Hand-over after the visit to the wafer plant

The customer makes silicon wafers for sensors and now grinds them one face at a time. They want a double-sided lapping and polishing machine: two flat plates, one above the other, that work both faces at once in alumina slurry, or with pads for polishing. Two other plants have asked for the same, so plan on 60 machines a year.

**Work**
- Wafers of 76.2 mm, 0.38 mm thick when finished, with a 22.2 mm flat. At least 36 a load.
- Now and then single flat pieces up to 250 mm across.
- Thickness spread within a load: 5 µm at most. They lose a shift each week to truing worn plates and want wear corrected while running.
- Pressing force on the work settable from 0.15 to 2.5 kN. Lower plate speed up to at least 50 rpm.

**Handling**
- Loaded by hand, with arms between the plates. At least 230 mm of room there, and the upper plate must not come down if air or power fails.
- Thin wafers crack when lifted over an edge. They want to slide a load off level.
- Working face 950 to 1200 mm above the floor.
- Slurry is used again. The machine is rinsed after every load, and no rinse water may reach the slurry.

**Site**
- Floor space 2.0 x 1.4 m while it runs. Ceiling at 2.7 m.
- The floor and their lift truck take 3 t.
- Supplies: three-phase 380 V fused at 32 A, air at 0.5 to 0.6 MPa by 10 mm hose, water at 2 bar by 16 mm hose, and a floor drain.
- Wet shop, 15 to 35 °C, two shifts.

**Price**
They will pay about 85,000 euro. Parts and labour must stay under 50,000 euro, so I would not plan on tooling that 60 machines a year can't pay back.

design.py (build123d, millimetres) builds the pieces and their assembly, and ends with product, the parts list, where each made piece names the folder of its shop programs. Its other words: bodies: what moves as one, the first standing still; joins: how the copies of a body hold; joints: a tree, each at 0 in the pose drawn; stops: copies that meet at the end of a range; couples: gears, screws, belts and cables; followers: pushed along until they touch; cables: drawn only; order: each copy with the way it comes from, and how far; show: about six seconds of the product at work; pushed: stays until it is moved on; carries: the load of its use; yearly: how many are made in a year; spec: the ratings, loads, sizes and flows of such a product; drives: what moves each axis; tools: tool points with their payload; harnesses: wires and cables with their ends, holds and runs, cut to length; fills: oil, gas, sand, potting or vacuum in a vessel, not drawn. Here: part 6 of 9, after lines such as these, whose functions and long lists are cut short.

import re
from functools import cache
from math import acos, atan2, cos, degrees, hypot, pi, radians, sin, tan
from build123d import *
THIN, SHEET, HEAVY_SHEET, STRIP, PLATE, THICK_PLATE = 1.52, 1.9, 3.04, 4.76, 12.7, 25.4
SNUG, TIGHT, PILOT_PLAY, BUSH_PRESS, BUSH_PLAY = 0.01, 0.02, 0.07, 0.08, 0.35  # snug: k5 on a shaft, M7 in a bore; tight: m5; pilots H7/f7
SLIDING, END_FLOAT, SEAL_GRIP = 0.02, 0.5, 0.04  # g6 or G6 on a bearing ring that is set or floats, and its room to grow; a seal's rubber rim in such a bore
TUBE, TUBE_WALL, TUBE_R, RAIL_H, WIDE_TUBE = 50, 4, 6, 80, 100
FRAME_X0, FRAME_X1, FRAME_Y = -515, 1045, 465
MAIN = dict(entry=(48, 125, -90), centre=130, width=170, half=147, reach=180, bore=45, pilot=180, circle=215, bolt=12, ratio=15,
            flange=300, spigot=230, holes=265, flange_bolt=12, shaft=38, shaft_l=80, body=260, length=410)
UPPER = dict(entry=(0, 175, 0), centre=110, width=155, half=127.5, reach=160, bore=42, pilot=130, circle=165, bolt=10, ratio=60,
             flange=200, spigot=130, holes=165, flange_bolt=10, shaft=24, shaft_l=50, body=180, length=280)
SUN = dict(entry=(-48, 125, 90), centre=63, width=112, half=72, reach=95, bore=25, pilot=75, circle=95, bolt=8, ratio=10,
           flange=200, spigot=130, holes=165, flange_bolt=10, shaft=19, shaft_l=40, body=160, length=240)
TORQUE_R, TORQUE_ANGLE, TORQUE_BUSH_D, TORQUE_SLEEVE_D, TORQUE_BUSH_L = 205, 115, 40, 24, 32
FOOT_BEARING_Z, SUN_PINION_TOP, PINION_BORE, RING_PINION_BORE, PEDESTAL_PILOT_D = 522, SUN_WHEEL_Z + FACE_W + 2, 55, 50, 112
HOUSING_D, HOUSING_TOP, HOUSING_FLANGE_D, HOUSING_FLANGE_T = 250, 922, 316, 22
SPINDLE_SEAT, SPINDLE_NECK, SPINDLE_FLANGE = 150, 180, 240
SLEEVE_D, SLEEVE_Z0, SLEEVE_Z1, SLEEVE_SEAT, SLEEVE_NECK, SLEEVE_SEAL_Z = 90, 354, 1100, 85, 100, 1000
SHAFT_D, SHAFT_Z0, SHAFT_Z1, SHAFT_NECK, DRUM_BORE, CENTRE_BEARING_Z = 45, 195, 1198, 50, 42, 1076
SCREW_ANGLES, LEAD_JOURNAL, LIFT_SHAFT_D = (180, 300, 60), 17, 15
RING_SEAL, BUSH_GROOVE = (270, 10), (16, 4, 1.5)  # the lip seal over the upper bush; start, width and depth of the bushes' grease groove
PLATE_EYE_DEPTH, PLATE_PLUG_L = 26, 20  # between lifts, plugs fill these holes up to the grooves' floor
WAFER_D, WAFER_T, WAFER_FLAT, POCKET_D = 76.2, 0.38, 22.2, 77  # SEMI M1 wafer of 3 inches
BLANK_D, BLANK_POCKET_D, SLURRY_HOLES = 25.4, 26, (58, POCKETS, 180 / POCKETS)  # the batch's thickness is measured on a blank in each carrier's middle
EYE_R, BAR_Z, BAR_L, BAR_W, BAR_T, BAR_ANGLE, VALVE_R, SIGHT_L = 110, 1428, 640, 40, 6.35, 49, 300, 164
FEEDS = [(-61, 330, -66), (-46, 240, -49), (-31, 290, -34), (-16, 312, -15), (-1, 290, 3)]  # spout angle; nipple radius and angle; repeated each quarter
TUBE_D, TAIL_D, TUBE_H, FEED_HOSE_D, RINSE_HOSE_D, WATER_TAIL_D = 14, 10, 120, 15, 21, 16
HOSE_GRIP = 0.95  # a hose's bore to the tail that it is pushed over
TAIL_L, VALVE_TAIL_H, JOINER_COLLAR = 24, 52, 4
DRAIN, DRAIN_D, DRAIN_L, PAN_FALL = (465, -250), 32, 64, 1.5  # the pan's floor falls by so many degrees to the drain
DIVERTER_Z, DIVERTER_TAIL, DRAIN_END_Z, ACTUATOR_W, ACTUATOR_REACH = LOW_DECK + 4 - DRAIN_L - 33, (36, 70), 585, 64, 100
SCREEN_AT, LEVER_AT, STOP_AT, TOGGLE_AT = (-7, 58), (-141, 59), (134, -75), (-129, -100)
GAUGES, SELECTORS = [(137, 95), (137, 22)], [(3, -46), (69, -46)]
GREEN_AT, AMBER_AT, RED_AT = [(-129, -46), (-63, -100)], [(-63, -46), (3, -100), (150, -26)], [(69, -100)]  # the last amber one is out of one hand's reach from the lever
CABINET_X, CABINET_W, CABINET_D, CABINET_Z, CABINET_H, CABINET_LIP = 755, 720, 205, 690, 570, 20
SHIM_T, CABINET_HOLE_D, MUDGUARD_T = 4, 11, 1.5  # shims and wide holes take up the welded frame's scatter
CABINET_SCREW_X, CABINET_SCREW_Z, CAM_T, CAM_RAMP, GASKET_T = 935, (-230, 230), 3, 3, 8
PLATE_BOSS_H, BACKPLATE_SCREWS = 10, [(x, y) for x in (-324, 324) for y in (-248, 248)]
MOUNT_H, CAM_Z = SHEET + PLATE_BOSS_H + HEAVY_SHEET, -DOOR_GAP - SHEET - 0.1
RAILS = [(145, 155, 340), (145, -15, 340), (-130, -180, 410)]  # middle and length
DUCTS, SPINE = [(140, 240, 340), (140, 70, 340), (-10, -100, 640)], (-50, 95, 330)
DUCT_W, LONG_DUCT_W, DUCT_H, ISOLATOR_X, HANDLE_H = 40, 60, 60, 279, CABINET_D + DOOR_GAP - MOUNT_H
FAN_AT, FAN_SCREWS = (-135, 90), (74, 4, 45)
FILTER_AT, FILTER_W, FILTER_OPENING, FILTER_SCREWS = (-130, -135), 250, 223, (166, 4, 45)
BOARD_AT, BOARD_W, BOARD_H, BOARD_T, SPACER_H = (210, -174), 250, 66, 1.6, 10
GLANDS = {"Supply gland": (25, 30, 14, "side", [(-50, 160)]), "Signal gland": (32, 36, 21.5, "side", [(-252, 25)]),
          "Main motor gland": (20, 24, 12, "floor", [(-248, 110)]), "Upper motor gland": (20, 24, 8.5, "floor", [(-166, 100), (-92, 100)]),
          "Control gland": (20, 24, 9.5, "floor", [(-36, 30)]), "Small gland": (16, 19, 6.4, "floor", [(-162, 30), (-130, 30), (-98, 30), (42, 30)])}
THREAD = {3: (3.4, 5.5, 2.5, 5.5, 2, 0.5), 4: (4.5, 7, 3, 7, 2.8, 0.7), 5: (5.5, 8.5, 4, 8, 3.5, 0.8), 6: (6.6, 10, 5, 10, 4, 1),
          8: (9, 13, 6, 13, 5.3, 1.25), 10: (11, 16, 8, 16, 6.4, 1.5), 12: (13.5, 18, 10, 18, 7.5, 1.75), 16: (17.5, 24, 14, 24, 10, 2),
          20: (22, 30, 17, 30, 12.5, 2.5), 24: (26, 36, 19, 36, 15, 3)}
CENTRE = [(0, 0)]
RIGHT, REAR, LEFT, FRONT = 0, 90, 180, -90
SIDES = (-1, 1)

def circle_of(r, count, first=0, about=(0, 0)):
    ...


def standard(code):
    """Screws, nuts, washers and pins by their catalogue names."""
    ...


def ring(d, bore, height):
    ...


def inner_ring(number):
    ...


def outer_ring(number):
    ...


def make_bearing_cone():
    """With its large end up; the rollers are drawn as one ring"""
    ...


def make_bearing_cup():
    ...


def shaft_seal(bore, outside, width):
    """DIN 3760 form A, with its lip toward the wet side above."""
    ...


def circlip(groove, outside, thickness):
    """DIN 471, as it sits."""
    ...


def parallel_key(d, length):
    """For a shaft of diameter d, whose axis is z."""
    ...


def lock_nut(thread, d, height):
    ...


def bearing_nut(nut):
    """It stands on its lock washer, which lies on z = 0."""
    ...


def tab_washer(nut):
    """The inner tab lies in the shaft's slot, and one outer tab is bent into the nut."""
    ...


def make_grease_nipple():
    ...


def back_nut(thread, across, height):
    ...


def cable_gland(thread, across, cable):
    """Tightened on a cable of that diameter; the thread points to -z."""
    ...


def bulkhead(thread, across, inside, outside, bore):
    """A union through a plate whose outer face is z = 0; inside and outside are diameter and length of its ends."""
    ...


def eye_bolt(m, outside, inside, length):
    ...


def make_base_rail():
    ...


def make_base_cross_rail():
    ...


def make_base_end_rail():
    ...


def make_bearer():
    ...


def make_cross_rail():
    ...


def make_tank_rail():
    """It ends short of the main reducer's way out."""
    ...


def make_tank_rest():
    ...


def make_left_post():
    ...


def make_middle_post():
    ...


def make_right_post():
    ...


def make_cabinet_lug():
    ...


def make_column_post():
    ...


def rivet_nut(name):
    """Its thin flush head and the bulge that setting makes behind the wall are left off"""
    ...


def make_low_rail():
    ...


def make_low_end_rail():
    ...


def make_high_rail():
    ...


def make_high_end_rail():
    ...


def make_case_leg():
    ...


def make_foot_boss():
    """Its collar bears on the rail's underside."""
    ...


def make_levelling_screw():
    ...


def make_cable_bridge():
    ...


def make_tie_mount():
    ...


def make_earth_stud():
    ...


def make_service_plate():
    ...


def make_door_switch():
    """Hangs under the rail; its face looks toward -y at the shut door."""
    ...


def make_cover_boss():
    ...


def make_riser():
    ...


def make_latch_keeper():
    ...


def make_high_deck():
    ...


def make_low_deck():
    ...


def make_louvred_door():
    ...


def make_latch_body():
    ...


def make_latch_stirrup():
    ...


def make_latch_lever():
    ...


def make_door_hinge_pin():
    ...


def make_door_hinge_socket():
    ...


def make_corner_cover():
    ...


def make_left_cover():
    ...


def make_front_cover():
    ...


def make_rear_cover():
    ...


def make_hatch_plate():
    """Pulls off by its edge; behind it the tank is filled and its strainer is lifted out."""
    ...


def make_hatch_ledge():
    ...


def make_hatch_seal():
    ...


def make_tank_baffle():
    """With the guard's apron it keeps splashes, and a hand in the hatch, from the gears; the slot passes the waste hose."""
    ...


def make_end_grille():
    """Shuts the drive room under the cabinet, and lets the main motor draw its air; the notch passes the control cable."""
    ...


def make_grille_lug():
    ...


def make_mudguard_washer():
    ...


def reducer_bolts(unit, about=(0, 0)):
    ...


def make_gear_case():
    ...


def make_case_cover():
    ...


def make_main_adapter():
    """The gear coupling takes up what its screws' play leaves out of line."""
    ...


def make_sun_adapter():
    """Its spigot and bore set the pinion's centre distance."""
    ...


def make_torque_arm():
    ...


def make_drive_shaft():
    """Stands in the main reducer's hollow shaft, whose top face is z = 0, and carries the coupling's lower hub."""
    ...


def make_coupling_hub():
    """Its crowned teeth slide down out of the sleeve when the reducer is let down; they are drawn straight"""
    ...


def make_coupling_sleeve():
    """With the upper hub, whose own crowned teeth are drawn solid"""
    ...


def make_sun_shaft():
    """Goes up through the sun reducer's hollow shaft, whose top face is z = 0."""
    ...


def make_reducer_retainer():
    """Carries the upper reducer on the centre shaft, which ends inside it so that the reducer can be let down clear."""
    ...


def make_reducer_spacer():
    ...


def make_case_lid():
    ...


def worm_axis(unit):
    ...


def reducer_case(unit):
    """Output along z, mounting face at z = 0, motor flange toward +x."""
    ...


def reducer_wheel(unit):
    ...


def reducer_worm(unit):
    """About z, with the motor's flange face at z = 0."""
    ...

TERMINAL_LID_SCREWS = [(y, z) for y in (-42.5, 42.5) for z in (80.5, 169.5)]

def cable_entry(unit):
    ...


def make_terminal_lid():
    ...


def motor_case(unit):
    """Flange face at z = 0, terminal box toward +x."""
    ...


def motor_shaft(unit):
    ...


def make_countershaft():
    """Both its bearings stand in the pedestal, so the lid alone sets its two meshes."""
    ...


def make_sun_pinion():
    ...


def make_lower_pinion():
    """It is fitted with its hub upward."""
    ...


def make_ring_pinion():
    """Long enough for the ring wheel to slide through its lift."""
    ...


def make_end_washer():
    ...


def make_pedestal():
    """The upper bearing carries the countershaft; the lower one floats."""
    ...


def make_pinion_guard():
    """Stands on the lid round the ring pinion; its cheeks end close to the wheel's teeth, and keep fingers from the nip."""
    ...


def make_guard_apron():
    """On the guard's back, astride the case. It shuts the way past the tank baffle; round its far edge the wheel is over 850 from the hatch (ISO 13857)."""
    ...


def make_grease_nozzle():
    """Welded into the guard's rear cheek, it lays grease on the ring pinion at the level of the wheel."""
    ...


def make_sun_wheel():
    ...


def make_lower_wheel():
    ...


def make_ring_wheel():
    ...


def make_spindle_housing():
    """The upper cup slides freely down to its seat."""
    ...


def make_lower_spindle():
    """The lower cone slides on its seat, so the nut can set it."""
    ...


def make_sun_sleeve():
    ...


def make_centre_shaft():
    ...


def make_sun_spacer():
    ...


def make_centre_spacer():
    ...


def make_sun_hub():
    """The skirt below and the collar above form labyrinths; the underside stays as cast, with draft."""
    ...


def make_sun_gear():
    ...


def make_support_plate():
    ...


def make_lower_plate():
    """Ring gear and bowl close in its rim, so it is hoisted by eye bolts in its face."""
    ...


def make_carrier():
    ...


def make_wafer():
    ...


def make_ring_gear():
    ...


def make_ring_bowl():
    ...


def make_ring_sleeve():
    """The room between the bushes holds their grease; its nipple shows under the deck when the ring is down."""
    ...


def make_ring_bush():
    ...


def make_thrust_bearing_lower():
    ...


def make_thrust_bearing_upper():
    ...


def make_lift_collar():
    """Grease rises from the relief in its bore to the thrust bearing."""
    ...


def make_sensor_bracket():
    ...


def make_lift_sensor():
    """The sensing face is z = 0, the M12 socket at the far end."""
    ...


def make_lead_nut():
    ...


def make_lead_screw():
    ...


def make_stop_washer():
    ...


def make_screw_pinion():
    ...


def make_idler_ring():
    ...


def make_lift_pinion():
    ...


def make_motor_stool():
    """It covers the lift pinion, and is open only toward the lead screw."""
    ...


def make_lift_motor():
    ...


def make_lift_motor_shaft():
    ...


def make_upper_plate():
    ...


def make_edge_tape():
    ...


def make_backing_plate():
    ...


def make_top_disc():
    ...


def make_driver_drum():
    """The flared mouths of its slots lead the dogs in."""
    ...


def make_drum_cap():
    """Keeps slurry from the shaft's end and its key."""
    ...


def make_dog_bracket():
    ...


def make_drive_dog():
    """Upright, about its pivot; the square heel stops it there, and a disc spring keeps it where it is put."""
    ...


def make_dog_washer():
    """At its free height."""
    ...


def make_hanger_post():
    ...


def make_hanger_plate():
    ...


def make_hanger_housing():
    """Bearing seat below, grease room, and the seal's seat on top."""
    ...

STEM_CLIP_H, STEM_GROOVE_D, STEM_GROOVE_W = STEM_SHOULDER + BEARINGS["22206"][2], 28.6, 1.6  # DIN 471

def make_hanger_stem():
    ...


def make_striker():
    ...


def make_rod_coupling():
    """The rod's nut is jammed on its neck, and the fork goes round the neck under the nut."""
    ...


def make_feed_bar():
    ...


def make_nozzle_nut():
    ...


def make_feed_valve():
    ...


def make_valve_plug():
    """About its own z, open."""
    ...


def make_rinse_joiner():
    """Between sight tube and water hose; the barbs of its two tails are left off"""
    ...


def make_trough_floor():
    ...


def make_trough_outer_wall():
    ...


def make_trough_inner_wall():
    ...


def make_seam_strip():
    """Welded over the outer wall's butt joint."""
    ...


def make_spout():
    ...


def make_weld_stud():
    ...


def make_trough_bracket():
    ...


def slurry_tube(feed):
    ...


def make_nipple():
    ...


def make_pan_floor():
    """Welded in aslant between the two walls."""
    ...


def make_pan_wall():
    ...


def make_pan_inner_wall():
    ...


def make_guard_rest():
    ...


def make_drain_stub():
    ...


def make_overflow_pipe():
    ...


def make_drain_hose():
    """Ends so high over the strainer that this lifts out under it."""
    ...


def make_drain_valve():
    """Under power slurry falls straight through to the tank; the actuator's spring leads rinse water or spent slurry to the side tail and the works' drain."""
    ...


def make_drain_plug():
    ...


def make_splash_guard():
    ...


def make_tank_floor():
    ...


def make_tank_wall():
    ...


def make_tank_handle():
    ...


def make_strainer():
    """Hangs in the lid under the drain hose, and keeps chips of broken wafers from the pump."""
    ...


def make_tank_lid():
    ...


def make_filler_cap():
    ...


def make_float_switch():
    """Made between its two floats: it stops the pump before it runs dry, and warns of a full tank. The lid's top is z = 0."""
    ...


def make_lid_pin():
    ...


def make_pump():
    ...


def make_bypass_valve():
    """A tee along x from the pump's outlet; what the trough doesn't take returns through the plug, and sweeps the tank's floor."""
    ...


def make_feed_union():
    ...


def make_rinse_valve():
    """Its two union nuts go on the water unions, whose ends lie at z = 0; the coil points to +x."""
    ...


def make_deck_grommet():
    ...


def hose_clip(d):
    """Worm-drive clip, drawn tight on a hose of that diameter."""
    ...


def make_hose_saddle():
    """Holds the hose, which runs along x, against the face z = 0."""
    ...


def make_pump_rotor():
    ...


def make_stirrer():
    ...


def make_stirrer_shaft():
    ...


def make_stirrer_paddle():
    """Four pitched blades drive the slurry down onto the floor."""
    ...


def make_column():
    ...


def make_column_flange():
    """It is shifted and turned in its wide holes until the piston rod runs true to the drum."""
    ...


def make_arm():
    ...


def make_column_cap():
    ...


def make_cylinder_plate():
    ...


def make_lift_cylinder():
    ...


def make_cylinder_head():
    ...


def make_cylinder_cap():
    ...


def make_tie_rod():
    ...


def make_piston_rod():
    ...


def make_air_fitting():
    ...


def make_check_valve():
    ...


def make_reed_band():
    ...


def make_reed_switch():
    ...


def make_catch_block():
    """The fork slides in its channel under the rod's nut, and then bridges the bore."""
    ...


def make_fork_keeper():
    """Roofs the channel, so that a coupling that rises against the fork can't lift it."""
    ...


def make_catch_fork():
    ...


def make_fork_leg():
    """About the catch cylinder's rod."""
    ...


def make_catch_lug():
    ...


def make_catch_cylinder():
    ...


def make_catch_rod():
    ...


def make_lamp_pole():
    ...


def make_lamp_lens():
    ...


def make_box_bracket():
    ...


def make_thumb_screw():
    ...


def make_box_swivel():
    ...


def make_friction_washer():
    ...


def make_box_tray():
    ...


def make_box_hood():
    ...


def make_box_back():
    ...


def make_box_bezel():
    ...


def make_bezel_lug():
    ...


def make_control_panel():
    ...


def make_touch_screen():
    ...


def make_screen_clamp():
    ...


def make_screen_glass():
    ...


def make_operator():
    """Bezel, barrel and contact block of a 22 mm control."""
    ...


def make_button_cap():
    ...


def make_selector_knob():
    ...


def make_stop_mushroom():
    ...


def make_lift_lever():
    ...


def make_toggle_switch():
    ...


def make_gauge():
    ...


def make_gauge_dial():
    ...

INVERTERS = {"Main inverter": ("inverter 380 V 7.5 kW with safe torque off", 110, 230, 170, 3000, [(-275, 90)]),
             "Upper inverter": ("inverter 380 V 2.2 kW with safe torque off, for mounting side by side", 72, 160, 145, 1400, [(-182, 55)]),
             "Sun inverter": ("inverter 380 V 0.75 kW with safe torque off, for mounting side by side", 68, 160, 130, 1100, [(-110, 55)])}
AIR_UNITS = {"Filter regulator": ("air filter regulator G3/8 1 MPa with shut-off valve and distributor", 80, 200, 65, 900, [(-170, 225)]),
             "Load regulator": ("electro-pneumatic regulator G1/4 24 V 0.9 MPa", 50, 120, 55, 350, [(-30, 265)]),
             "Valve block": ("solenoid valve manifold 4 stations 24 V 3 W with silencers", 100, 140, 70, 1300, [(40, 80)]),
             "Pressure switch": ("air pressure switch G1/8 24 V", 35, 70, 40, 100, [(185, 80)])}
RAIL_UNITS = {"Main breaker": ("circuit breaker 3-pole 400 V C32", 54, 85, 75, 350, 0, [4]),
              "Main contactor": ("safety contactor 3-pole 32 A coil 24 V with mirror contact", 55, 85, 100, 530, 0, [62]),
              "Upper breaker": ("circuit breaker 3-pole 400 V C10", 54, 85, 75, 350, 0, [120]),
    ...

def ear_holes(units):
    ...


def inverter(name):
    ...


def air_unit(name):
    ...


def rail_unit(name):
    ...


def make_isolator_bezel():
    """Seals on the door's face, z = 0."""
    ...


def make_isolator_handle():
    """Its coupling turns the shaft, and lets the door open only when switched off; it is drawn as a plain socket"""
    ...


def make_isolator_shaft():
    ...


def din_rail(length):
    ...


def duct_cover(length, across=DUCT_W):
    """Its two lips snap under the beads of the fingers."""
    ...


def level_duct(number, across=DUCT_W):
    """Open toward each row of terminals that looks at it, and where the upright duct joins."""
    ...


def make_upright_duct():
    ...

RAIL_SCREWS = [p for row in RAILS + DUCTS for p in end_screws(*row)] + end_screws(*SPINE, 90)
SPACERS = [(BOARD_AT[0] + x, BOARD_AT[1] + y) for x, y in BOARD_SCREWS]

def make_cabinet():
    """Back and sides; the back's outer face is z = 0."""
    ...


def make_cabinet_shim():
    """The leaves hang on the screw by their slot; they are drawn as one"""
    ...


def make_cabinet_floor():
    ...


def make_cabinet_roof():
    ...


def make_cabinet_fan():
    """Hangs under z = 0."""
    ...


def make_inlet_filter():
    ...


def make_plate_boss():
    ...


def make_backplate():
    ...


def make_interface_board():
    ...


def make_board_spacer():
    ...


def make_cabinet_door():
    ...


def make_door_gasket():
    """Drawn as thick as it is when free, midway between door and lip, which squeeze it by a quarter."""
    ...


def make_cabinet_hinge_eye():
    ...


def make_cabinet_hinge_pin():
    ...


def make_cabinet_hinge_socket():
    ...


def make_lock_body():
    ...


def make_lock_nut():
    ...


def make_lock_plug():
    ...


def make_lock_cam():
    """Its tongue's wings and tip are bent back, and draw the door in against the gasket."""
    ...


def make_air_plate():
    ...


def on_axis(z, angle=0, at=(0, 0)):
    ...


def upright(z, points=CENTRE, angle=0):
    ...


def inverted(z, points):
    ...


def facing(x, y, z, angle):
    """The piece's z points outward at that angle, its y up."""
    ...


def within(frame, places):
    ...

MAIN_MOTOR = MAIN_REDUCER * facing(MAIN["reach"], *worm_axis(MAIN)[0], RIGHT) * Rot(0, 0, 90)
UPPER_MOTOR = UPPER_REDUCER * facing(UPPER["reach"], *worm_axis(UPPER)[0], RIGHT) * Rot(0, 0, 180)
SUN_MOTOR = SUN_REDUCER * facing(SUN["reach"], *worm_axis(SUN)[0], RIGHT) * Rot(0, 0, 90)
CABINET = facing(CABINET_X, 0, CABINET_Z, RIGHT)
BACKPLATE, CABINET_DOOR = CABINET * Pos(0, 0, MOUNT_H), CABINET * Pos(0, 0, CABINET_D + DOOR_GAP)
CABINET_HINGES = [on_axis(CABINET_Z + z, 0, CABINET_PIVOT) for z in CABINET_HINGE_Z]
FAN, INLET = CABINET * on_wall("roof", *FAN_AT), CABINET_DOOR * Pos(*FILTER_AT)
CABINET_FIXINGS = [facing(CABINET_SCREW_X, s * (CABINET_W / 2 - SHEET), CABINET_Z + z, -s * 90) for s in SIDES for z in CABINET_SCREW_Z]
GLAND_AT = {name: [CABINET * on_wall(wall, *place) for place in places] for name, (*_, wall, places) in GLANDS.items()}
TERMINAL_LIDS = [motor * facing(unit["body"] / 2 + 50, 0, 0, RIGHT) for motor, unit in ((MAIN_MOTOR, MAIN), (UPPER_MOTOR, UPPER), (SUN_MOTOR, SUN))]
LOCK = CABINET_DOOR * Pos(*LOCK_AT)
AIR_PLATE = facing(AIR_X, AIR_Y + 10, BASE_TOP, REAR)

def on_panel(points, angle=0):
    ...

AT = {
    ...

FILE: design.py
    "Green button": on_panel(GREEN_AT),
    "Amber button": on_panel(AMBER_AT),
    "Red button": on_panel(RED_AT),
    "Selector body": on_panel(SELECTORS),
    "Selector knob": on_panel(SELECTORS, 45),
    "Stop body": on_panel([STOP_AT]),
    "Stop mushroom": on_panel([STOP_AT]),
    "Lever switch body": on_panel([LEVER_AT]),
    "Lift lever": on_panel([LEVER_AT]),
    "Toggle switch": on_panel([TOGGLE_AT]),
    "Gauge": on_panel(GAUGES),
    "Gauge dial": on_panel(GAUGES),

    "Cabinet lug": [facing(FRAME_X1 - TUBE, s * (SHIM_T + (CABINET_W + PLATE) / 2), CABINET_Z + z, LEFT) for s in SIDES for z in CABINET_SCREW_Z],
    "Cabinet": [CABINET],
    "Cabinet floor": [CABINET],
    "Cabinet roof": [CABINET],
    "Cabinet shim": [p * Pos(0, 0, -SHEET - SHIM_T) for p in CABINET_FIXINGS],
    "Cabinet washer": CABINET_FIXINGS,
    "Cabinet screw": [p * Pos(0, 0, MUDGUARD_T) for p in CABINET_FIXINGS],
    "Cabinet fan": [FAN * Pos(0, 0, -SHEET)],
    "Inlet filter": [INLET],
    "Vent screw": within(FAN, upright(0, circle_of(*FAN_SCREWS))) + within(INLET, inverted(-THIN, circle_of(*FILTER_SCREWS))),
    **GLAND_AT,
    **{f"{name} nut": [p * inverted(-SHEET, CENTRE)[0] for p in places] for name, places in GLAND_AT.items()},
    "Main motor gland": GLAND_AT["Main motor gland"] + [MAIN_MOTOR * cable_entry(MAIN)],
    "Upper motor gland": GLAND_AT["Upper motor gland"] + [UPPER_MOTOR * cable_entry(UPPER), SUN_MOTOR * cable_entry(SUN)],
    "Terminal lid": TERMINAL_LIDS,
    "Terminal lid screw": [p for lid in TERMINAL_LIDS for p in within(lid, upright(2, TERMINAL_LID_SCREWS))],
    "Plate boss": within(CABINET, upright(SHEET, BACKPLATE_SCREWS)),
    "Backplate": [BACKPLATE * Pos(0, 0, -HEAVY_SHEET)],
    "Backplate screw": within(BACKPLATE, upright(0, BACKPLATE_SCREWS)),
    "Din rail": [BACKPLATE * Pos(x, y) for x, y, _ in RAILS[:2]],
    "Long din rail": [BACKPLATE * Pos(*RAILS[2][:2])],
    "Top wire duct": [BACKPLATE * Pos(*DUCTS[0][:2])],
    "Middle wire duct": [BACKPLATE * Pos(*DUCTS[1][:2])],
    "Long wire duct": [BACKPLATE * Pos(*DUCTS[2][:2])],
    "Upright wire duct": [BACKPLATE * on_axis(0, -90, SPINE[:2])],
    "Duct cover": [BACKPLATE * Pos(x, y) for x, y, _ in DUCTS[:2]],
    "Long duct cover": [BACKPLATE * Pos(*DUCTS[2][:2])],
    "Upright duct cover": [BACKPLATE * on_axis(0, -90, SPINE[:2])],
    "Backplate rivet nut": within(BACKPLATE, upright(0, ear_holes(INVERTERS) + RAIL_SCREWS)),
    "Rail screw": within(BACKPLATE, upright(1, RAIL_SCREWS)),
    **{name: within(BACKPLATE, upright(0, unit[-1])) for name, unit in INVERTERS.items()},
    "Inverter screw": within(BACKPLATE, upright(4, ear_holes(INVERTERS))),
    **{name: [BACKPLATE * Pos(x, RAILS[unit[-2]][1]) for x in unit[-1]] for name, unit in RAIL_UNITS.items()},
    "Isolator bezel": [CABINET_DOOR * Pos(ISOLATOR_X, RAILS[1][1])],
    "Isolator handle": [CABINET_DOOR * Pos(ISOLATOR_X, RAILS[1][1])],
    "Isolator shaft": [BACKPLATE * Pos(ISOLATOR_X, RAILS[1][1])],
    "Board spacer": within(BACKPLATE, upright(0, SPACERS)),
    "Interface board": [BACKPLATE * Pos(*BOARD_AT, SPACER_H)],
    "Board screw": within(BACKPLATE, upright(SPACER_H + BOARD_T, SPACERS)),
    "Cabinet door": [CABINET_DOOR],
    "Door gasket": [CABINET_DOOR],
    "Cabinet hinge eye": CABINET_HINGES,
    "Cabinet hinge pin": CABINET_HINGES,
    "Cabinet hinge socket": [hinge * Rot(0, 0, 90) for hinge in CABINET_HINGES],
    "Lock body": [LOCK],
    "Lock nut": [LOCK],
    "Lock plug": [LOCK],
    "Lock cam": [LOCK],
    "Lock screw": within(LOCK, inverted(CAM_Z - CAM_T, CENTRE)),
    "Air plate": [AIR_PLATE],
    **{name: within(AIR_PLATE, upright(0, unit[-1])) for name, unit in AIR_UNITS.items()},
    "Air unit screw": within(AIR_PLATE, upright(4, ear_holes(AIR_UNITS))),
}
# A standard part with several uses is one line of the parts list; its copies are numbered through them
SHARED = {
    "Socket screw M5x10": ["Air unit screw", "Saddle screw", "Lock screw"],
    "Socket screw M5x16": ["Inverter screw", "Keeper screw", "Bar screw"],
    "Socket screw M6x12": ["Stop screw", "Swivel screw", "Backplate screw", "Sensor screw", "Guard screw"],
    "Socket screw M6x16": ["Case cover screw", "Tank lid screw", "Dog knob", "Trough screw", "Cabinet screw"],
    "Socket screw M8x25": ["End screw", "Sun reducer screw", "Dog screw"],
    "Socket screw M8x35": ["Sun screw", "Ring screw", "Hanger screw", "Backing screw"],
    "Socket screw M10x30": ["Pedestal screw", "Bowl screw"],
    "Socket screw M10x40": ["Lid screw", "Ring wheel screw", "Sun adapter screw"],
    "Socket screw M12x30": ["Housing screw", "Cylinder screw"],
    "Socket screw M12x45": ["Mount screw", "Main adapter screw"],
    "Stainless screw M12x45": ["Support screw", "Disc screw"],
    "Motor bolt M10x30": ["Upper motor bolt", "Sun motor bolt"],
    "Button head screw M4x8": ["Panel screw", "Latch screw", "Screen screw", "Vent screw", "Terminal lid screw"],
    "Button head screw M6x12": ["Cover screw"],
    "Mudguard washer": ["Cover washer", "Cabinet washer"],
    "Set screw M6x6": ["Coupling set screw", "Grease plug"],
    "Set screw M6x10": ["Pinion set screw", "Impeller set screw"],
    "Dowel 10x35": ["Lid dowel", "Column dowel"],
    "Thin nut M12x1": ["Sensor nut", "Float switch nut"],
    "Key 14x9x50": ["Ring pinion key", "Coupling key", "Drive shaft key"],
    "Eye bolt M12": ["Hanger eye bolt", "Arm eye bolt"],
    "Countershaft bearing inner": ["Foot bearing inner", "Pedestal bearing inner"],
    "Countershaft bearing outer": ["Foot bearing outer", "Pedestal bearing outer"],
    "Gland M25": ["Mains gland", "Supply gland"],
    "Gland nut M25": ["Mains gland nut", "Supply gland nut"],
    "Gland nut M20": ["Main motor gland nut", "Upper motor gland nut", "Control gland nut"],
}
AT.update({name: [place for use in uses for place in AT[use]] for name, uses in SHARED.items()})
LISTED_AS = {copy: f"{name}-{number}" for name, uses in SHARED.items()
             for number, copy in enumerate((f"{use}-{k + 1}" for use in uses for k in range(len(AT[use]))), 1)}


def placed(name, piece):
    return [place * piece for place in AT[name]]


if __name__ == "__main__":
    assembly = Compound(children=[
        *placed("Base rail", make_base_rail()),  # Base rail
        *placed("Base cross rail", make_base_cross_rail()),  # Base cross rail
        *placed("Base end rail", make_base_end_rail()),  # Base end rail
        *placed("Bearer", make_bearer()),  # Bearer
        *placed("Cross rail", make_cross_rail()),  # Cross rail
        *placed("Tank rail", make_tank_rail()),  # Tank rail
        *placed("Tank rest", make_tank_rest()),  # Tank rest
        *placed("Left post", make_left_post()),  # Left post
        *placed("Middle post", make_middle_post()),  # Middle post
        *placed("Right post", make_right_post()),  # Right post
        *placed("Column post", make_column_post()),  # Column post
        *placed("Low rail", make_low_rail()),  # Low rail
        *placed("Low end rail", make_low_end_rail()),  # Low end rail
        *placed("High rail", make_high_rail()),  # High rail
        *placed("High end rail", make_high_end_rail()),  # High end rail
        *placed("Case leg", make_case_leg()),  # Case leg
        *placed("Foot boss", make_foot_boss()),  # Foot boss
        *placed("Levelling screw", make_levelling_screw()),  # Levelling screw
        *placed("Foot nut", standard("ISO4035 M20")),  # Foot nut
        *placed("Cover boss", make_cover_boss()),  # Cover boss
        *placed("Riser", make_riser()),  # Riser
        *placed("Latch keeper", make_latch_keeper()),  # Latch keeper
        *placed("High deck", make_high_deck()),  # High deck
        *placed("Low deck", make_low_deck()),  # Low deck
        *placed("Deck rivet nut", rivet_nut("Deck rivet nut")),  # Deck rivet nut
        *placed("Deck screw", standard("ISO10642 M8x30")),  # Deck screw
        *placed("Cable bridge", make_cable_bridge()),  # Cable bridge
        *placed("Earth stud", make_earth_stud()),  # Earth stud
        *placed("Earth nut", standard("ISO4032 M6")),  # Earth nut
        *placed("Service plate", make_service_plate()),  # Service plate
        *placed("Gland M25", cable_gland(25, 30, 14)),  # Gland M25
        *placed("Gland nut M25", back_nut(25, 30, 4)),  # Gland nut M25
        *placed("Water union", bulkhead(20.96, 27, (20.96, 12), (16, 28), 12)),  # Water union
        *placed("Water union nut", back_nut(20.96, 27, 6)),  # Water union nut
        *placed("Air union", bulkhead(20, 24, (17, 12), (17, 12), 7)),  # Air union
        *placed("Air union nut", back_nut(20, 24, 5)),  # Air union nut
        *placed("Door switch", make_door_switch()),  # Door switch
        *placed("Door switch screw", standard("ISO4762 M4x25")),  # Door switch screw
        *placed("Louvred door", make_louvred_door()),  # Louvred door
        *placed("Latch body", make_latch_body()),  # Latch body
        *placed("Latch lever", make_latch_lever()),  # Latch lever
        *placed("Latch stirrup", make_latch_stirrup()),  # Latch stirrup
        *placed("Door hinge pin", make_door_hinge_pin()),  # Door hinge pin
        *placed("Door hinge socket", make_door_hinge_socket()),  # Door hinge socket
        *placed("Corner cover", make_corner_cover()),  # Corner cover
        *placed("Left cover", make_left_cover()),  # Left cover
        *placed("Front cover", make_front_cover()),  # Front cover
        *placed("Rear cover", make_rear_cover()),  # Rear cover
        *placed("Hatch plate", make_hatch_plate()),  # Hatch plate
        *placed("Hatch seal", make_hatch_seal()),  # Hatch seal
        *placed("Hatch ledge", make_hatch_ledge()),  # Hatch ledge
        *placed("Tank baffle", make_tank_baffle()),  # Tank baffle
        *placed("End grille", make_end_grille()),  # End grille
        *placed("Grille lug", make_grille_lug()),  # Grille lug
        *placed("Mudguard washer", make_mudguard_washer()),  # Mudguard washer
        *placed("Button head screw M6x12", standard("ISO7380 M6x12")),  # Button head screw M6x12
        *placed("Gear case", make_gear_case()),  # Gear case
        *placed("Case screw", standard("ISO4762 M16x60")),  # Case screw
        *placed("Case cover", make_case_cover()),  # Case cover
        *placed("Socket screw M6x16", standard("ISO4762 M6x16")),  # Socket screw M6x16
        *placed("Dowel 10x35", standard("ISO2338 10x35")),  # Dowel 10x35
        *placed("Case lid", make_case_lid()),  # Case lid
        *placed("Socket screw M10x40", standard("ISO4762 M10x40")),  # Socket screw M10x40
        *placed("Main reducer", reducer_case(MAIN)),  # Main reducer
        *placed("Main worm wheel", reducer_wheel(MAIN)),  # Main worm wheel
        *placed("Main worm", reducer_worm(MAIN)),  # Main worm
        *placed("Main motor", motor_case(MAIN)),  # Main motor
        *placed("Main motor shaft", motor_shaft(MAIN)),  # Main motor shaft
        *placed("Main motor bolt", standard("ISO4017 M12x30")),  # Main motor bolt
        *placed("Main reducer screw", standard("ISO10642 M12x35")),  # Main reducer screw
        *placed("Main adapter", make_main_adapter()),  # Main adapter
        *placed("Drive shaft", make_drive_shaft()),  # Drive shaft
        *placed("Coupling hub", make_coupling_hub()),  # Coupling hub
        *placed("Coupling sleeve", make_coupling_sleeve()),  # Coupling sleeve
        *placed("Sun reducer", reducer_case(SUN)),  # Sun reducer
        *placed("Sun worm wheel", reducer_wheel(SUN)),  # Sun worm wheel
        *placed("Sun worm", reducer_worm(SUN)),  # Sun worm
        *placed("Sun motor", motor_case(SUN)),  # Sun motor
        *placed("Sun motor shaft", motor_shaft(SUN)),  # Sun motor shaft
        *placed("Sun adapter", make_sun_adapter()),  # Sun adapter
        *placed("Sun shaft", make_sun_shaft()),  # Sun shaft

        *placed("Sun shaft key", parallel_key(SUN["bore"], 50)),  # Sun shaft key
        *placed("Upper reducer", reducer_case(UPPER)),  # Upper reducer
        *placed("Upper worm wheel", reducer_wheel(UPPER)),  # Upper worm wheel
        *placed("Upper worm", reducer_worm(UPPER)),  # Upper worm
        *placed("Upper motor", motor_case(UPPER)),  # Upper motor
        *placed("Upper motor shaft", motor_shaft(UPPER)),  # Upper motor shaft
        *placed("Motor bolt M10x30", standard("ISO4017 M10x30")),  # Motor bolt M10x30
        *placed("Upper reducer screw", standard("ISO10642 M10x30")),  # Upper reducer screw
        *placed("Torque arm", make_torque_arm()),  # Torque arm
        *placed("Torque bush", ring(TORQUE_BUSH_D + BUSH_PRESS, TORQUE_SLEEVE_D, TORQUE_BUSH_L - 6)),  # Torque bush
        *placed("Torque bush sleeve", ring(TORQUE_SLEEVE_D, 16.2, TORQUE_BUSH_L)),  # Torque bush sleeve
        *placed("Torque arm screw", standard("ISO4762 M16x55")),  # Torque arm screw
        *placed("Reducer spacer", make_reducer_spacer()),  # Reducer spacer
        *placed("Reducer retainer", make_reducer_retainer()),  # Reducer retainer
        *placed("Retainer screw", standard("ISO4762 M8x60")),  # Retainer screw
        *placed("Countershaft", make_countershaft()),  # Countershaft
        *placed("Main reducer key", parallel_key(45, 100)),  # Main reducer key
        *placed("Pinion key", parallel_key(PINION_BORE, 70)),  # Pinion key
        *placed("Key 14x9x50", parallel_key(RING_PINION_BORE, 50)),  # Key 14x9x50
        *placed("Sun pinion", make_sun_pinion()),  # Sun pinion
        *placed("Lower pinion", make_lower_pinion()),  # Lower pinion
        *placed("Ring pinion", make_ring_pinion()),  # Ring pinion
        *placed("End washer", make_end_washer()),  # End washer
        *placed("End lock washer", ring(16, 8.4, 0.5)),  # End lock washer
        *placed("Socket screw M8x25", standard("ISO4762 M8x25")),  # Socket screw M8x25
        *placed("Pedestal", make_pedestal()),  # Pedestal
        *placed("Socket screw M10x30", standard("ISO4762 M10x30")),  # Socket screw M10x30
        *placed("Pinion guard", make_pinion_guard()),  # Pinion guard
        *placed("Guard apron", make_guard_apron()),  # Guard apron
        *placed("Grease nozzle", make_grease_nozzle()),  # Grease nozzle
        *placed("Countershaft bearing inner", inner_ring("6211")),  # Countershaft bearing inner
        *placed("Countershaft bearing outer", outer_ring("6211")),  # Countershaft bearing outer
        *placed("Pinion spacer", ring(68, 55.1, 3)),  # Pinion spacer
        *placed("Spindle housing", make_spindle_housing()),  # Spindle housing
        *placed("Socket screw M12x30", standard("ISO4762 M12x30")),  # Socket screw M12x30
        *placed("Main bearing inner", make_bearing_cone()),  # Main bearing inner
        *placed("Main bearing outer", make_bearing_cup()),  # Main bearing outer
        *placed("Spindle seal", shaft_seal(SPINDLE_NECK, 220 + SLIDING + SEAL_GRIP, 15)),  # Spindle seal
        *placed("Lower spindle", make_lower_spindle()),  # Lower spindle
        *placed("Spindle key", parallel_key(SPINDLE_SEAT, 50)),  # Spindle key
        *placed("Lower wheel", make_lower_wheel()),  # Lower wheel
        *placed("Spindle nut", bearing_nut("KM29")),  # Spindle nut
        *placed("Spindle tab washer", tab_washer("KM29")),  # Spindle tab washer
        *placed("Sun bearing inner", inner_ring("61918")),  # Sun bearing inner
        *placed("Sun bearing outer", outer_ring("61918")),  # Sun bearing outer
        *placed("Sun sleeve", make_sun_sleeve()),  # Sun sleeve
        *placed("Sun spacer", make_sun_spacer()),  # Sun spacer
        *placed("Sun key", parallel_key(SLEEVE_SEAT, 40)),  # Sun key
        *placed("Sun wheel", make_sun_wheel()),  # Sun wheel
        *placed("Sleeve nut", bearing_nut("KM16")),  # Sleeve nut
        *placed("Sleeve tab washer", tab_washer("KM16")),  # Sleeve tab washer
        *placed("Sleeve seal", shaft_seal(SLEEVE_NECK, 120, 12)),  # Sleeve seal
        *placed("Centre bearing inner", inner_ring("61909")),  # Centre bearing inner
        *placed("Centre bearing outer", outer_ring("61909")),  # Centre bearing outer
        *placed("Centre shaft", make_centre_shaft()),  # Centre shaft
        *placed("Centre spacer", make_centre_spacer()),  # Centre spacer
        *placed("Centre nut", bearing_nut("KM9")),  # Centre nut
        *placed("Centre tab washer", tab_washer("KM9")),  # Centre tab washer
        *placed("Centre seal", shaft_seal(SHAFT_NECK, 68, 8)),  # Centre seal
        *placed("Upper reducer key", parallel_key(UPPER["bore"], 100)),  # Upper reducer key
        *placed("Drum key", parallel_key(DRUM_BORE, 80)),  # Drum key
        *placed("Driver drum", make_driver_drum()),  # Driver drum
        *placed("Drum cap", make_drum_cap()),  # Drum cap
        *placed("Drum cap screw", standard("ISO10642 M5x16")),  # Drum cap screw
        *placed("Sun hub", make_sun_hub()),  # Sun hub
        *placed("Sun gear", make_sun_gear()),  # Sun gear
        *placed("Socket screw M8x35", standard("ISO4762 M8x35")),  # Socket screw M8x35
        *placed("Support plate", make_support_plate()),  # Support plate
        *placed("Stainless screw M12x45", standard("ISO4762 M12x45")),  # Stainless screw M12x45
        *placed("Lower plate", make_lower_plate()),  # Lower plate
        *placed("Drive pin", standard("ISO2338 20x40")),  # Drive pin
        *placed("Plate plug", standard(f"ISO4026 M12x{PLATE_PLUG_L}")),  # Plate plug
        *placed("Carrier", make_carrier()),  # Carrier
        *placed("Wafer", make_wafer()),  # Wafer
        *placed("Gauge blank", ring(BLANK_D, 0, WAFER_T)),  # Gauge blank
        *placed("Ring gear", make_ring_gear()),  # Ring gear
        *placed("Ring bowl", make_ring_bowl()),  # Ring bowl
        *placed("Ring seal", shaft_seal(HOUSING_D - BUSH_PLAY, *RING_SEAL)),  # Ring seal
        *placed("Ring sleeve", make_ring_sleeve()),  # Ring sleeve
        *placed("Ring bush", make_ring_bush()),  # Ring bush
        *placed("Ring wheel", make_ring_wheel()),  # Ring wheel
        *placed("Thrust bearing lower", make_thrust_bearing_lower()),  # Thrust bearing lower
        *placed("Thrust bearing upper", make_thrust_bearing_upper()),  # Thrust bearing upper
        *placed("Lift collar", make_lift_collar()),  # Lift collar
        *placed("Lead nut", make_lead_nut()),  # Lead nut
        *placed("Lead nut screw", standard("ISO4762 M6x25")),  # Lead nut screw
        *placed("Lead screw", make_lead_screw()),  # Lead screw
        *placed("Lead key", parallel_key(LEAD_JOURNAL, 20)),  # Lead key
        *placed("Screw pinion", make_screw_pinion()),  # Screw pinion
        *placed("Lead bearing inner", inner_ring("6203")),  # Lead bearing inner
        *placed("Lead bearing outer", outer_ring("6203")),  # Lead bearing outer
        *placed("Stop washer", make_stop_washer()),  # Stop washer
        *placed("Socket screw M6x12", standard("ISO4762 M6x12")),  # Socket screw M6x12
        *placed("Idler ring", make_idler_ring()),  # Idler ring
        *placed("Motor stool", make_motor_stool()),  # Motor stool
        *placed("Stool screw", standard("ISO4762 M8x80")),  # Stool screw
        *placed("Lift motor", make_lift_motor()),  # Lift motor
        *placed("Lift motor shaft", make_lift_motor_shaft()),  # Lift motor shaft
        *placed("Lift motor screw", standard("ISO4762 M6x70")),  # Lift motor screw
        *placed("Lift pinion", make_lift_pinion()),  # Lift pinion
        *placed("Set screw M6x10", standard("ISO4026 M6x10")),  # Set screw M6x10
        *placed("Sensor bracket", make_sensor_bracket()),  # Sensor bracket
        *placed("Lift sensor", make_lift_sensor()),  # Lift sensor
        *placed("Thin nut M12x1", standard("ISO4035 M12x1")),  # Thin nut M12x1
        *placed("Grease nipple", make_grease_nipple()),  # Grease nipple
        *placed("Upper plate", make_upper_plate()),  # Upper plate
        *placed("Edge tape", make_edge_tape()),  # Edge tape
        *placed("Backing plate", make_backing_plate()),  # Backing plate
        *placed("Top disc", make_top_disc()),  # Top disc
        *placed("Disc washer", standard("ISO7089 M12")),  # Disc washer
        *placed("Dog bracket", make_dog_bracket()),  # Dog bracket
        *placed("Dog pin", standard("ISO2338 16x50")),  # Dog pin
        *placed("Dog dowel", standard("ISO2338 8x24")),  # Dog dowel
        *placed("Dog washer", make_dog_washer()),  # Dog washer
        *placed("Drive dog", make_drive_dog()),  # Drive dog
        *placed("Hanger post", make_hanger_post()),  # Hanger post
        *placed("Post screw", standard("ISO4762 M12x30")),  # Post screw
        *placed("Hanger plate", make_hanger_plate()),  # Hanger plate
        *placed("Hanger housing", make_hanger_housing()),  # Hanger housing
        *placed("Hanger bearing inner", inner_ring("22206")),  # Hanger bearing inner
        *placed("Hanger bearing outer", outer_ring("22206")),  # Hanger bearing outer
        *placed("Stem circlip", circlip(STEM_GROOVE_D, 35, 1.5)),  # Stem circlip
        *placed("Hanger seal", shaft_seal(30, 42, 7)),  # Hanger seal
        *placed("Eye bolt M12", eye_bolt(12, 54, 30, 20)),  # Eye bolt M12
        *placed("Hanger stem", make_hanger_stem()),  # Hanger stem
        *placed("Striker", make_striker()),  # Striker
        *placed("Stem nut", standard("ISO4035 M24")),  # Stem nut
        *placed("Rod coupling", make_rod_coupling()),  # Rod coupling
        *placed("Set screw M6x6", standard("ISO4026 M6x6")),  # Set screw M6x6
        *placed("Rod nut", standard("ISO4035 M27x2")),  # Rod nut
        *placed("Feed bar", make_feed_bar()),  # Feed bar
        *placed("Feed valve", make_feed_valve()),  # Feed valve
        *placed("Nozzle nut", make_nozzle_nut()),  # Nozzle nut
        *placed("Valve plug", make_valve_plug()),  # Valve plug
        *placed("Sight tube", ring(FEED_HOSE_D, HOSE_GRIP * TAIL_D, SIGHT_L)),  # Sight tube
        *placed("Rinse joiner", make_rinse_joiner()),  # Rinse joiner
        *placed("Feed hose end", ring(FEED_HOSE_D, HOSE_GRIP * TAIL_D, TAIL_L)),  # Feed hose end
        *placed("Trough floor", make_trough_floor()),  # Trough floor
        *placed("Trough outer wall", make_trough_outer_wall()),  # Trough outer wall
        *placed("Seam strip", make_seam_strip()),  # Seam strip
        *placed("Trough inner wall", make_trough_inner_wall()),  # Trough inner wall
        *placed("Spout", make_spout()),  # Spout
        *placed("Weld stud", make_weld_stud()),  # Weld stud
        *placed("Stud nut", standard("ISO4032 M5")),  # Stud nut
        *placed("Trough bracket", make_trough_bracket()),  # Trough bracket
        *placed("Nipple", make_nipple()),  # Nipple
        *placed("Slurry tube A", slurry_tube(FEEDS[0])),  # Slurry tube A
        *placed("Slurry tube B", slurry_tube(FEEDS[1])),  # Slurry tube B
        *placed("Slurry tube C", slurry_tube(FEEDS[2])),  # Slurry tube C
        *placed("Slurry tube D", slurry_tube(FEEDS[3])),  # Slurry tube D
        *placed("Slurry tube E", slurry_tube(FEEDS[4])),  # Slurry tube E
        *placed("Pan floor", make_pan_floor()),  # Pan floor
        *placed("Pan wall", make_pan_wall()),  # Pan wall
        *placed("Pan inner wall", make_pan_inner_wall()),  # Pan inner wall
        *placed("Guard rest", make_guard_rest()),  # Guard rest
        *placed("Drain stub", make_drain_stub()),  # Drain stub
        *placed("Overflow pipe", make_overflow_pipe()),  # Overflow pipe
        *placed("Drain valve", make_drain_valve()),  # Drain valve
        *placed("Drain plug", make_drain_plug()),  # Drain plug
        *placed("Waste hose end", ring(DRAIN_D + 8, DRAIN_D - 2, DIVERTER_TAIL[1] - DIVERTER_TAIL[0])),  # Waste hose end
        *placed("Drain hose", make_drain_hose()),  # Drain hose
        *placed("Splash guard", make_splash_guard()),  # Splash guard
        *placed("Tank floor", make_tank_floor()),  # Tank floor
        *placed("Tank wall", make_tank_wall()),  # Tank wall
        *placed("Tank handle", make_tank_handle()),  # Tank handle
        *placed("Strainer", make_strainer()),  # Strainer
        *placed("Tank lid", make_tank_lid()),  # Tank lid
        *placed("Pump", make_pump()),  # Pump
        *placed("Pump rotor", make_pump_rotor()),  # Pump rotor
        *placed("Bypass valve", make_bypass_valve()),  # Bypass valve
        *placed("Feed union", make_feed_union()),  # Feed union
        *placed("Bypass plug", make_valve_plug()),  # Bypass plug
        *placed("Rinse solenoid", make_rinse_valve()),  # Rinse solenoid
        *placed("Deck grommet", make_deck_grommet()),  # Deck grommet
        *placed("Drain clip", hose_clip(DRAIN_D + 8)),  # Drain clip
        *placed("Feed clip", hose_clip(FEED_HOSE_D)),  # Feed clip
        *placed("Hose saddle", make_hose_saddle()),  # Hose saddle
        *placed("Rinse hose end", ring(RINSE_HOSE_D, HOSE_GRIP * WATER_TAIL_D, TAIL_L)),  # Rinse hose end
        *placed("Rinse clip", hose_clip(RINSE_HOSE_D)),  # Rinse clip
        *placed("Lid pin", make_lid_pin()),  # Lid pin
        *placed("Stirrer", make_stirrer()),  # Stirrer
        *placed("Stirrer shaft", make_stirrer_shaft()),  # Stirrer shaft
        *placed("Stirrer paddle", make_stirrer_paddle()),  # Stirrer paddle
        *placed("Filler cap", make_filler_cap()),  # Filler cap
        *placed("Float switch", make_float_switch()),  # Float switch
        *placed("Column", make_column()),  # Column
        *placed("Column flange", make_column_flange()),  # Column flange
        *placed("Column washer", standard("ISO7089 M16")),  # Column washer
        *placed("Column screw", standard("ISO4762 M16x50")),  # Column screw
        *placed("Column key", parallel_key(130, 100)),  # Column key
        *placed("Swing stop", standard("ISO2338 6x12")),  # Swing stop
        *placed("Tie mount", make_tie_mount()),  # Tie mount
        *placed("Arm", make_arm()),  # Arm
        *placed("Column cap", make_column_cap()),  # Column cap
        *placed("Cap screw", standard("ISO10642 M8x20")),  # Cap screw
        *placed("Hose eye", eye_bolt(8, 36, 20, 13)),  # Hose eye
        *placed("Cylinder plate", make_cylinder_plate()),  # Cylinder plate
        *placed("Socket screw M12x45", standard("ISO4762 M12x45")),  # Socket screw M12x45
        *placed("Lift cylinder", make_lift_cylinder()),  # Lift cylinder
        *placed("Cylinder head", make_cylinder_head()),  # Cylinder head
        *placed("Cylinder cap", make_cylinder_cap()),  # Cylinder cap
        *placed("Tie rod", make_tie_rod()),  # Tie rod
        *placed("Piston rod", make_piston_rod()),  # Piston rod
        *placed("Air fitting", make_air_fitting()),  # Air fitting
        *placed("Check valve", make_check_valve()),  # Check valve
        *placed("Reed band", make_reed_band()),  # Reed band
        *placed("Reed switch", make_reed_switch()),  # Reed switch
        *placed("Catch block", make_catch_block()),  # Catch block
        *placed("Catch fork", make_catch_fork()),  # Catch fork
        *placed("Fork leg", make_fork_leg()),  # Fork leg
        *placed("Fork keeper", make_fork_keeper()),  # Fork keeper
        *placed("Catch lug", make_catch_lug()),  # Catch lug
        *placed("Catch cylinder", make_catch_cylinder()),  # Catch cylinder
        *placed("Catch rod", make_catch_rod()),  # Catch rod
        *placed("Catch nut", standard("ISO4035 M8")),  # Catch nut
        *placed("Catch screw", standard("ISO4762 M8x25")),  # Catch screw
        *placed("Lamp pole", make_lamp_pole()),  # Lamp pole
        *placed("Green lens", make_lamp_lens()),  # Green lens
        *placed("Amber lens", make_lamp_lens()),  # Amber lens
        *placed("Red lens", make_lamp_lens()),  # Red lens
        *placed("Box bracket", make_box_bracket()),  # Box bracket
        *placed("Thumb screw", make_thumb_screw()),  # Thumb screw
        *placed("Box swivel", make_box_swivel()),  # Box swivel
        *placed("Friction washer", make_friction_washer()),  # Friction washer
        *placed("Swivel nut", lock_nut(80, 96, 15)),  # Swivel nut
        *placed("Box tray", make_box_tray()),  # Box tray
        *placed("Box hood", make_box_hood()),  # Box hood
        *placed("Hood rivet nut", rivet_nut("Hood rivet nut")),  # Hood rivet nut
        *placed("Hood screw", standard("ISO7380 M4x12")),  # Hood screw
        *placed("Box back", make_box_back()),  # Box back
        *placed("Box bezel", make_box_bezel()),  # Box bezel
        *placed("Bezel lug", make_bezel_lug()),  # Bezel lug
        *placed("Bezel screw", standard("ISO7380 M3x8")),  # Bezel screw
        *placed("Control panel", make_control_panel()),  # Control panel
        *placed("Button head screw M4x8", standard("ISO7380 M4x8")),  # Button head screw M4x8
        *placed("Touch screen", make_touch_screen()),  # Touch screen
        *placed("Screen glass", make_screen_glass()),  # Screen glass
        *placed("Screen clamp", make_screen_clamp()),  # Screen clamp
        *placed("Button body", make_operator()),  # Button body
        *placed("Green button", make_button_cap()),  # Green button
        *placed("Amber button", make_button_cap()),  # Amber button
        *placed("Red button", make_button_cap()),  # Red button
        *placed("Selector body", make_operator()),  # Selector body
        *placed("Selector knob", make_selector_knob()),  # Selector knob
        *placed("Stop body", make_operator()),  # Stop body
        *placed("Stop mushroom", make_stop_mushroom()),  # Stop mushroom
        *placed("Lever switch body", make_operator()),  # Lever switch body
        *placed("Lift lever", make_lift_lever()),  # Lift lever
        *placed("Toggle switch", make_toggle_switch()),  # Toggle switch
        *placed("Gauge", make_gauge()),  # Gauge
        *placed("Gauge dial", make_gauge_dial()),  # Gauge dial
        *placed("Cabinet lug", make_cabinet_lug()),  # Cabinet lug
        *placed("Cabinet", make_cabinet()),  # Cabinet
        *placed("Cabinet floor", make_cabinet_floor()),  # Cabinet floor
        *placed("Cabinet roof", make_cabinet_roof()),  # Cabinet roof
        *placed("Cabinet shim", make_cabinet_shim()),  # Cabinet shim
        *placed("Cabinet fan", make_cabinet_fan()),  # Cabinet fan
        *placed("Inlet filter", make_inlet_filter()),  # Inlet filter
        *placed("Signal gland", cable_gland(*GLANDS["Signal gland"][:3])),  # Signal gland
        *placed("Signal gland nut", back_nut(*GLANDS["Signal gland"][:2], 4)),  # Signal gland nut
        *placed("Main motor gland", cable_gland(*GLANDS["Main motor gland"][:3])),  # Main motor gland
        *placed("Gland nut M20", back_nut(*GLANDS["Main motor gland"][:2], 4)),  # Gland nut M20
        *placed("Upper motor gland", cable_gland(*GLANDS["Upper motor gland"][:3])),  # Upper motor gland
        *placed("Control gland", cable_gland(*GLANDS["Control gland"][:3])),  # Control gland
        *placed("Small gland", cable_gland(*GLANDS["Small gland"][:3])),  # Small gland
        *placed("Small gland nut", back_nut(*GLANDS["Small gland"][:2], 4)),  # Small gland nut
        *placed("Terminal lid", make_terminal_lid()),  # Terminal lid
        *placed("Plate boss", make_plate_boss()),  # Plate boss
        *placed("Backplate", make_backplate()),  # Backplate
        *placed("Din rail", din_rail(RAILS[0][2])),  # Din rail
        *placed("Long din rail", din_rail(RAILS[2][2])),  # Long din rail
        *placed("Top wire duct", level_duct(0)),  # Top wire duct
        *placed("Middle wire duct", level_duct(1)),  # Middle wire duct
        *placed("Long wire duct", level_duct(2, LONG_DUCT_W)),  # Long wire duct
        *placed("Upright wire duct", make_upright_duct()),  # Upright wire duct
        *placed("Duct cover", duct_cover(DUCTS[0][2])),  # Duct cover
        *placed("Long duct cover", duct_cover(DUCTS[2][2], LONG_DUCT_W)),  # Long duct cover
        *placed("Upright duct cover", duct_cover(SPINE[2])),  # Upright duct cover
        *placed("Backplate rivet nut", rivet_nut("Backplate rivet nut")),  # Backplate rivet nut
        *placed("Rail screw", standard("ISO7380 M5x12")),  # Rail screw
        *placed("Main inverter", inverter("Main inverter")),  # Main inverter
        *placed("Upper inverter", inverter("Upper inverter")),  # Upper inverter
        *placed("Sun inverter", inverter("Sun inverter")),  # Sun inverter
        *placed("Socket screw M5x16", standard("ISO4762 M5x16")),  # Socket screw M5x16
        *placed("Main breaker", rail_unit("Main breaker")),  # Main breaker
        *placed("Main contactor", rail_unit("Main contactor")),  # Main contactor
        *placed("Upper breaker", rail_unit("Upper breaker")),  # Upper breaker
        *placed("Motor breaker", rail_unit("Motor breaker")),  # Motor breaker
        *placed("Control breaker", rail_unit("Control breaker")),  # Control breaker
        *placed("Power supply", rail_unit("Power supply")),  # Power supply
        *placed("Safety relay", rail_unit("Safety relay")),  # Safety relay
        *placed("Controller", rail_unit("Controller")),  # Controller
        *placed("Supply terminals", rail_unit("Supply terminals")),  # Supply terminals
        *placed("Isolator", rail_unit("Isolator")),  # Isolator
        *placed("Motor starter", rail_unit("Motor starter")),  # Motor starter
        *placed("Motor terminals", rail_unit("Motor terminals")),  # Motor terminals
        *placed("Control terminals", rail_unit("Control terminals")),  # Control terminals
        *placed("Earth terminals", rail_unit("Earth terminals")),  # Earth terminals
        *placed("Isolator bezel", make_isolator_bezel()),  # Isolator bezel
        *placed("Isolator handle", make_isolator_handle()),  # Isolator handle
        *placed("Isolator shaft", make_isolator_shaft()),  # Isolator shaft
        *placed("Board spacer", make_board_spacer()),  # Board spacer
        *placed("Interface board", make_interface_board()),  # Interface board
        *placed("Board screw", standard("ISO4762 M3x6")),  # Board screw
        *placed("Cabinet door", make_cabinet_door()),  # Cabinet door
        *placed("Door gasket", make_door_gasket()),  # Door gasket
        *placed("Cabinet hinge eye", make_cabinet_hinge_eye()),  # Cabinet hinge eye
        *placed("Cabinet hinge pin", make_cabinet_hinge_pin()),  # Cabinet hinge pin
        *placed("Cabinet hinge socket", make_cabinet_hinge_socket()),  # Cabinet hinge socket
        *placed("Lock body", make_lock_body()),  # Lock body
        *placed("Lock nut", make_lock_nut()),  # Lock nut
        *placed("Lock plug", make_lock_plug()),  # Lock plug
        *placed("Lock cam", make_lock_cam()),  # Lock cam
        *placed("Air plate", make_air_plate()),  # Air plate
        *placed("Filter regulator", air_unit("Filter regulator")),  # Filter regulator
        *placed("Load regulator", air_unit("Load regulator")),  # Load regulator
        *placed("Valve block", air_unit("Valve block")),  # Valve block
        *placed("Pressure switch", air_unit("Pressure switch")),  # Pressure switch
        *placed("Socket screw M5x10", standard("ISO4762 M5x10")),  # Socket screw M5x10
    ])


# ---------------------------------------------------------------- pieces

BLUE, CREAM, GREY, DARK_GREY, MOTOR_GREY = "#1670b8 paint", "#e2d5a4 paint", "#70767a paint", "#55595a paint", "#5b7f95 paint"
YELLOW, FEED_WHITE, RINSE_GREEN = "#d8b400 paint", "#d8d4b8 plastic", "#6f9f8b plastic"
STEEL, STAINLESS, PLATED, BLACK, IRON = "steel", "stainless steel", "zinc steel", "blackened steel", "cast iron"
S235, DC01, C45, SS304 = "mild steel S235", "steel DC01", "steel C45", "stainless steel 304"


def made(material, finish, *names, **more):
    return {name: {"folder": name.lower().replace(" ", "_"), "material": material, "finish": finish, **more} for name in names}


def bought(code, *parts, **more):
    """The parts of one bought unit, each as (name, finish, grams)."""
    return {name: {"bought": code, "finish": finish, "grams": grams, **more} for name, finish, grams in parts}


def thread(d, pitch, z0, z1, male=True, at=CENTRE):
    return [{"male": male, "d": d, "pitch": pitch, "from": [*p, z0], "to": [*p, z1]} for p in at]


def side_thread(d, pitch, x0, x1, at):
    return [{"male": False, "d": d, "pitch": pitch, "from": [x0, *p], "to": [x1, *p]} for p in at]


def reducer_threads(unit):
    size, flange = ((m, THREAD[m][-1]) for m in (unit["bolt"], unit["flange_bolt"]))
    return (thread(*size, 0, -24, False, reducer_bolts(unit))
            + side_thread(*flange, unit["reach"], unit["reach"] - 16, circle_of(unit["holes"] / 2, 4, 45, worm_axis(unit)[0])))


def motor_threads(unit):
    entry, face = cable_entry(unit), unit["body"] / 2 + 50
    return side_thread(4, 0.7, face, face - 10, TERMINAL_LID_SCREWS) + [
        {"male": False, "d": 20, "pitch": 1.5, "from": list(entry.position), "to": list((entry * Pos(0, 0, -6)).position)}]


def bearing(name, code, grams):
    return bought(code, (f"{name} inner", STEEL, 0.4 * grams), (f"{name} outer", STEEL, 0.6 * grams))
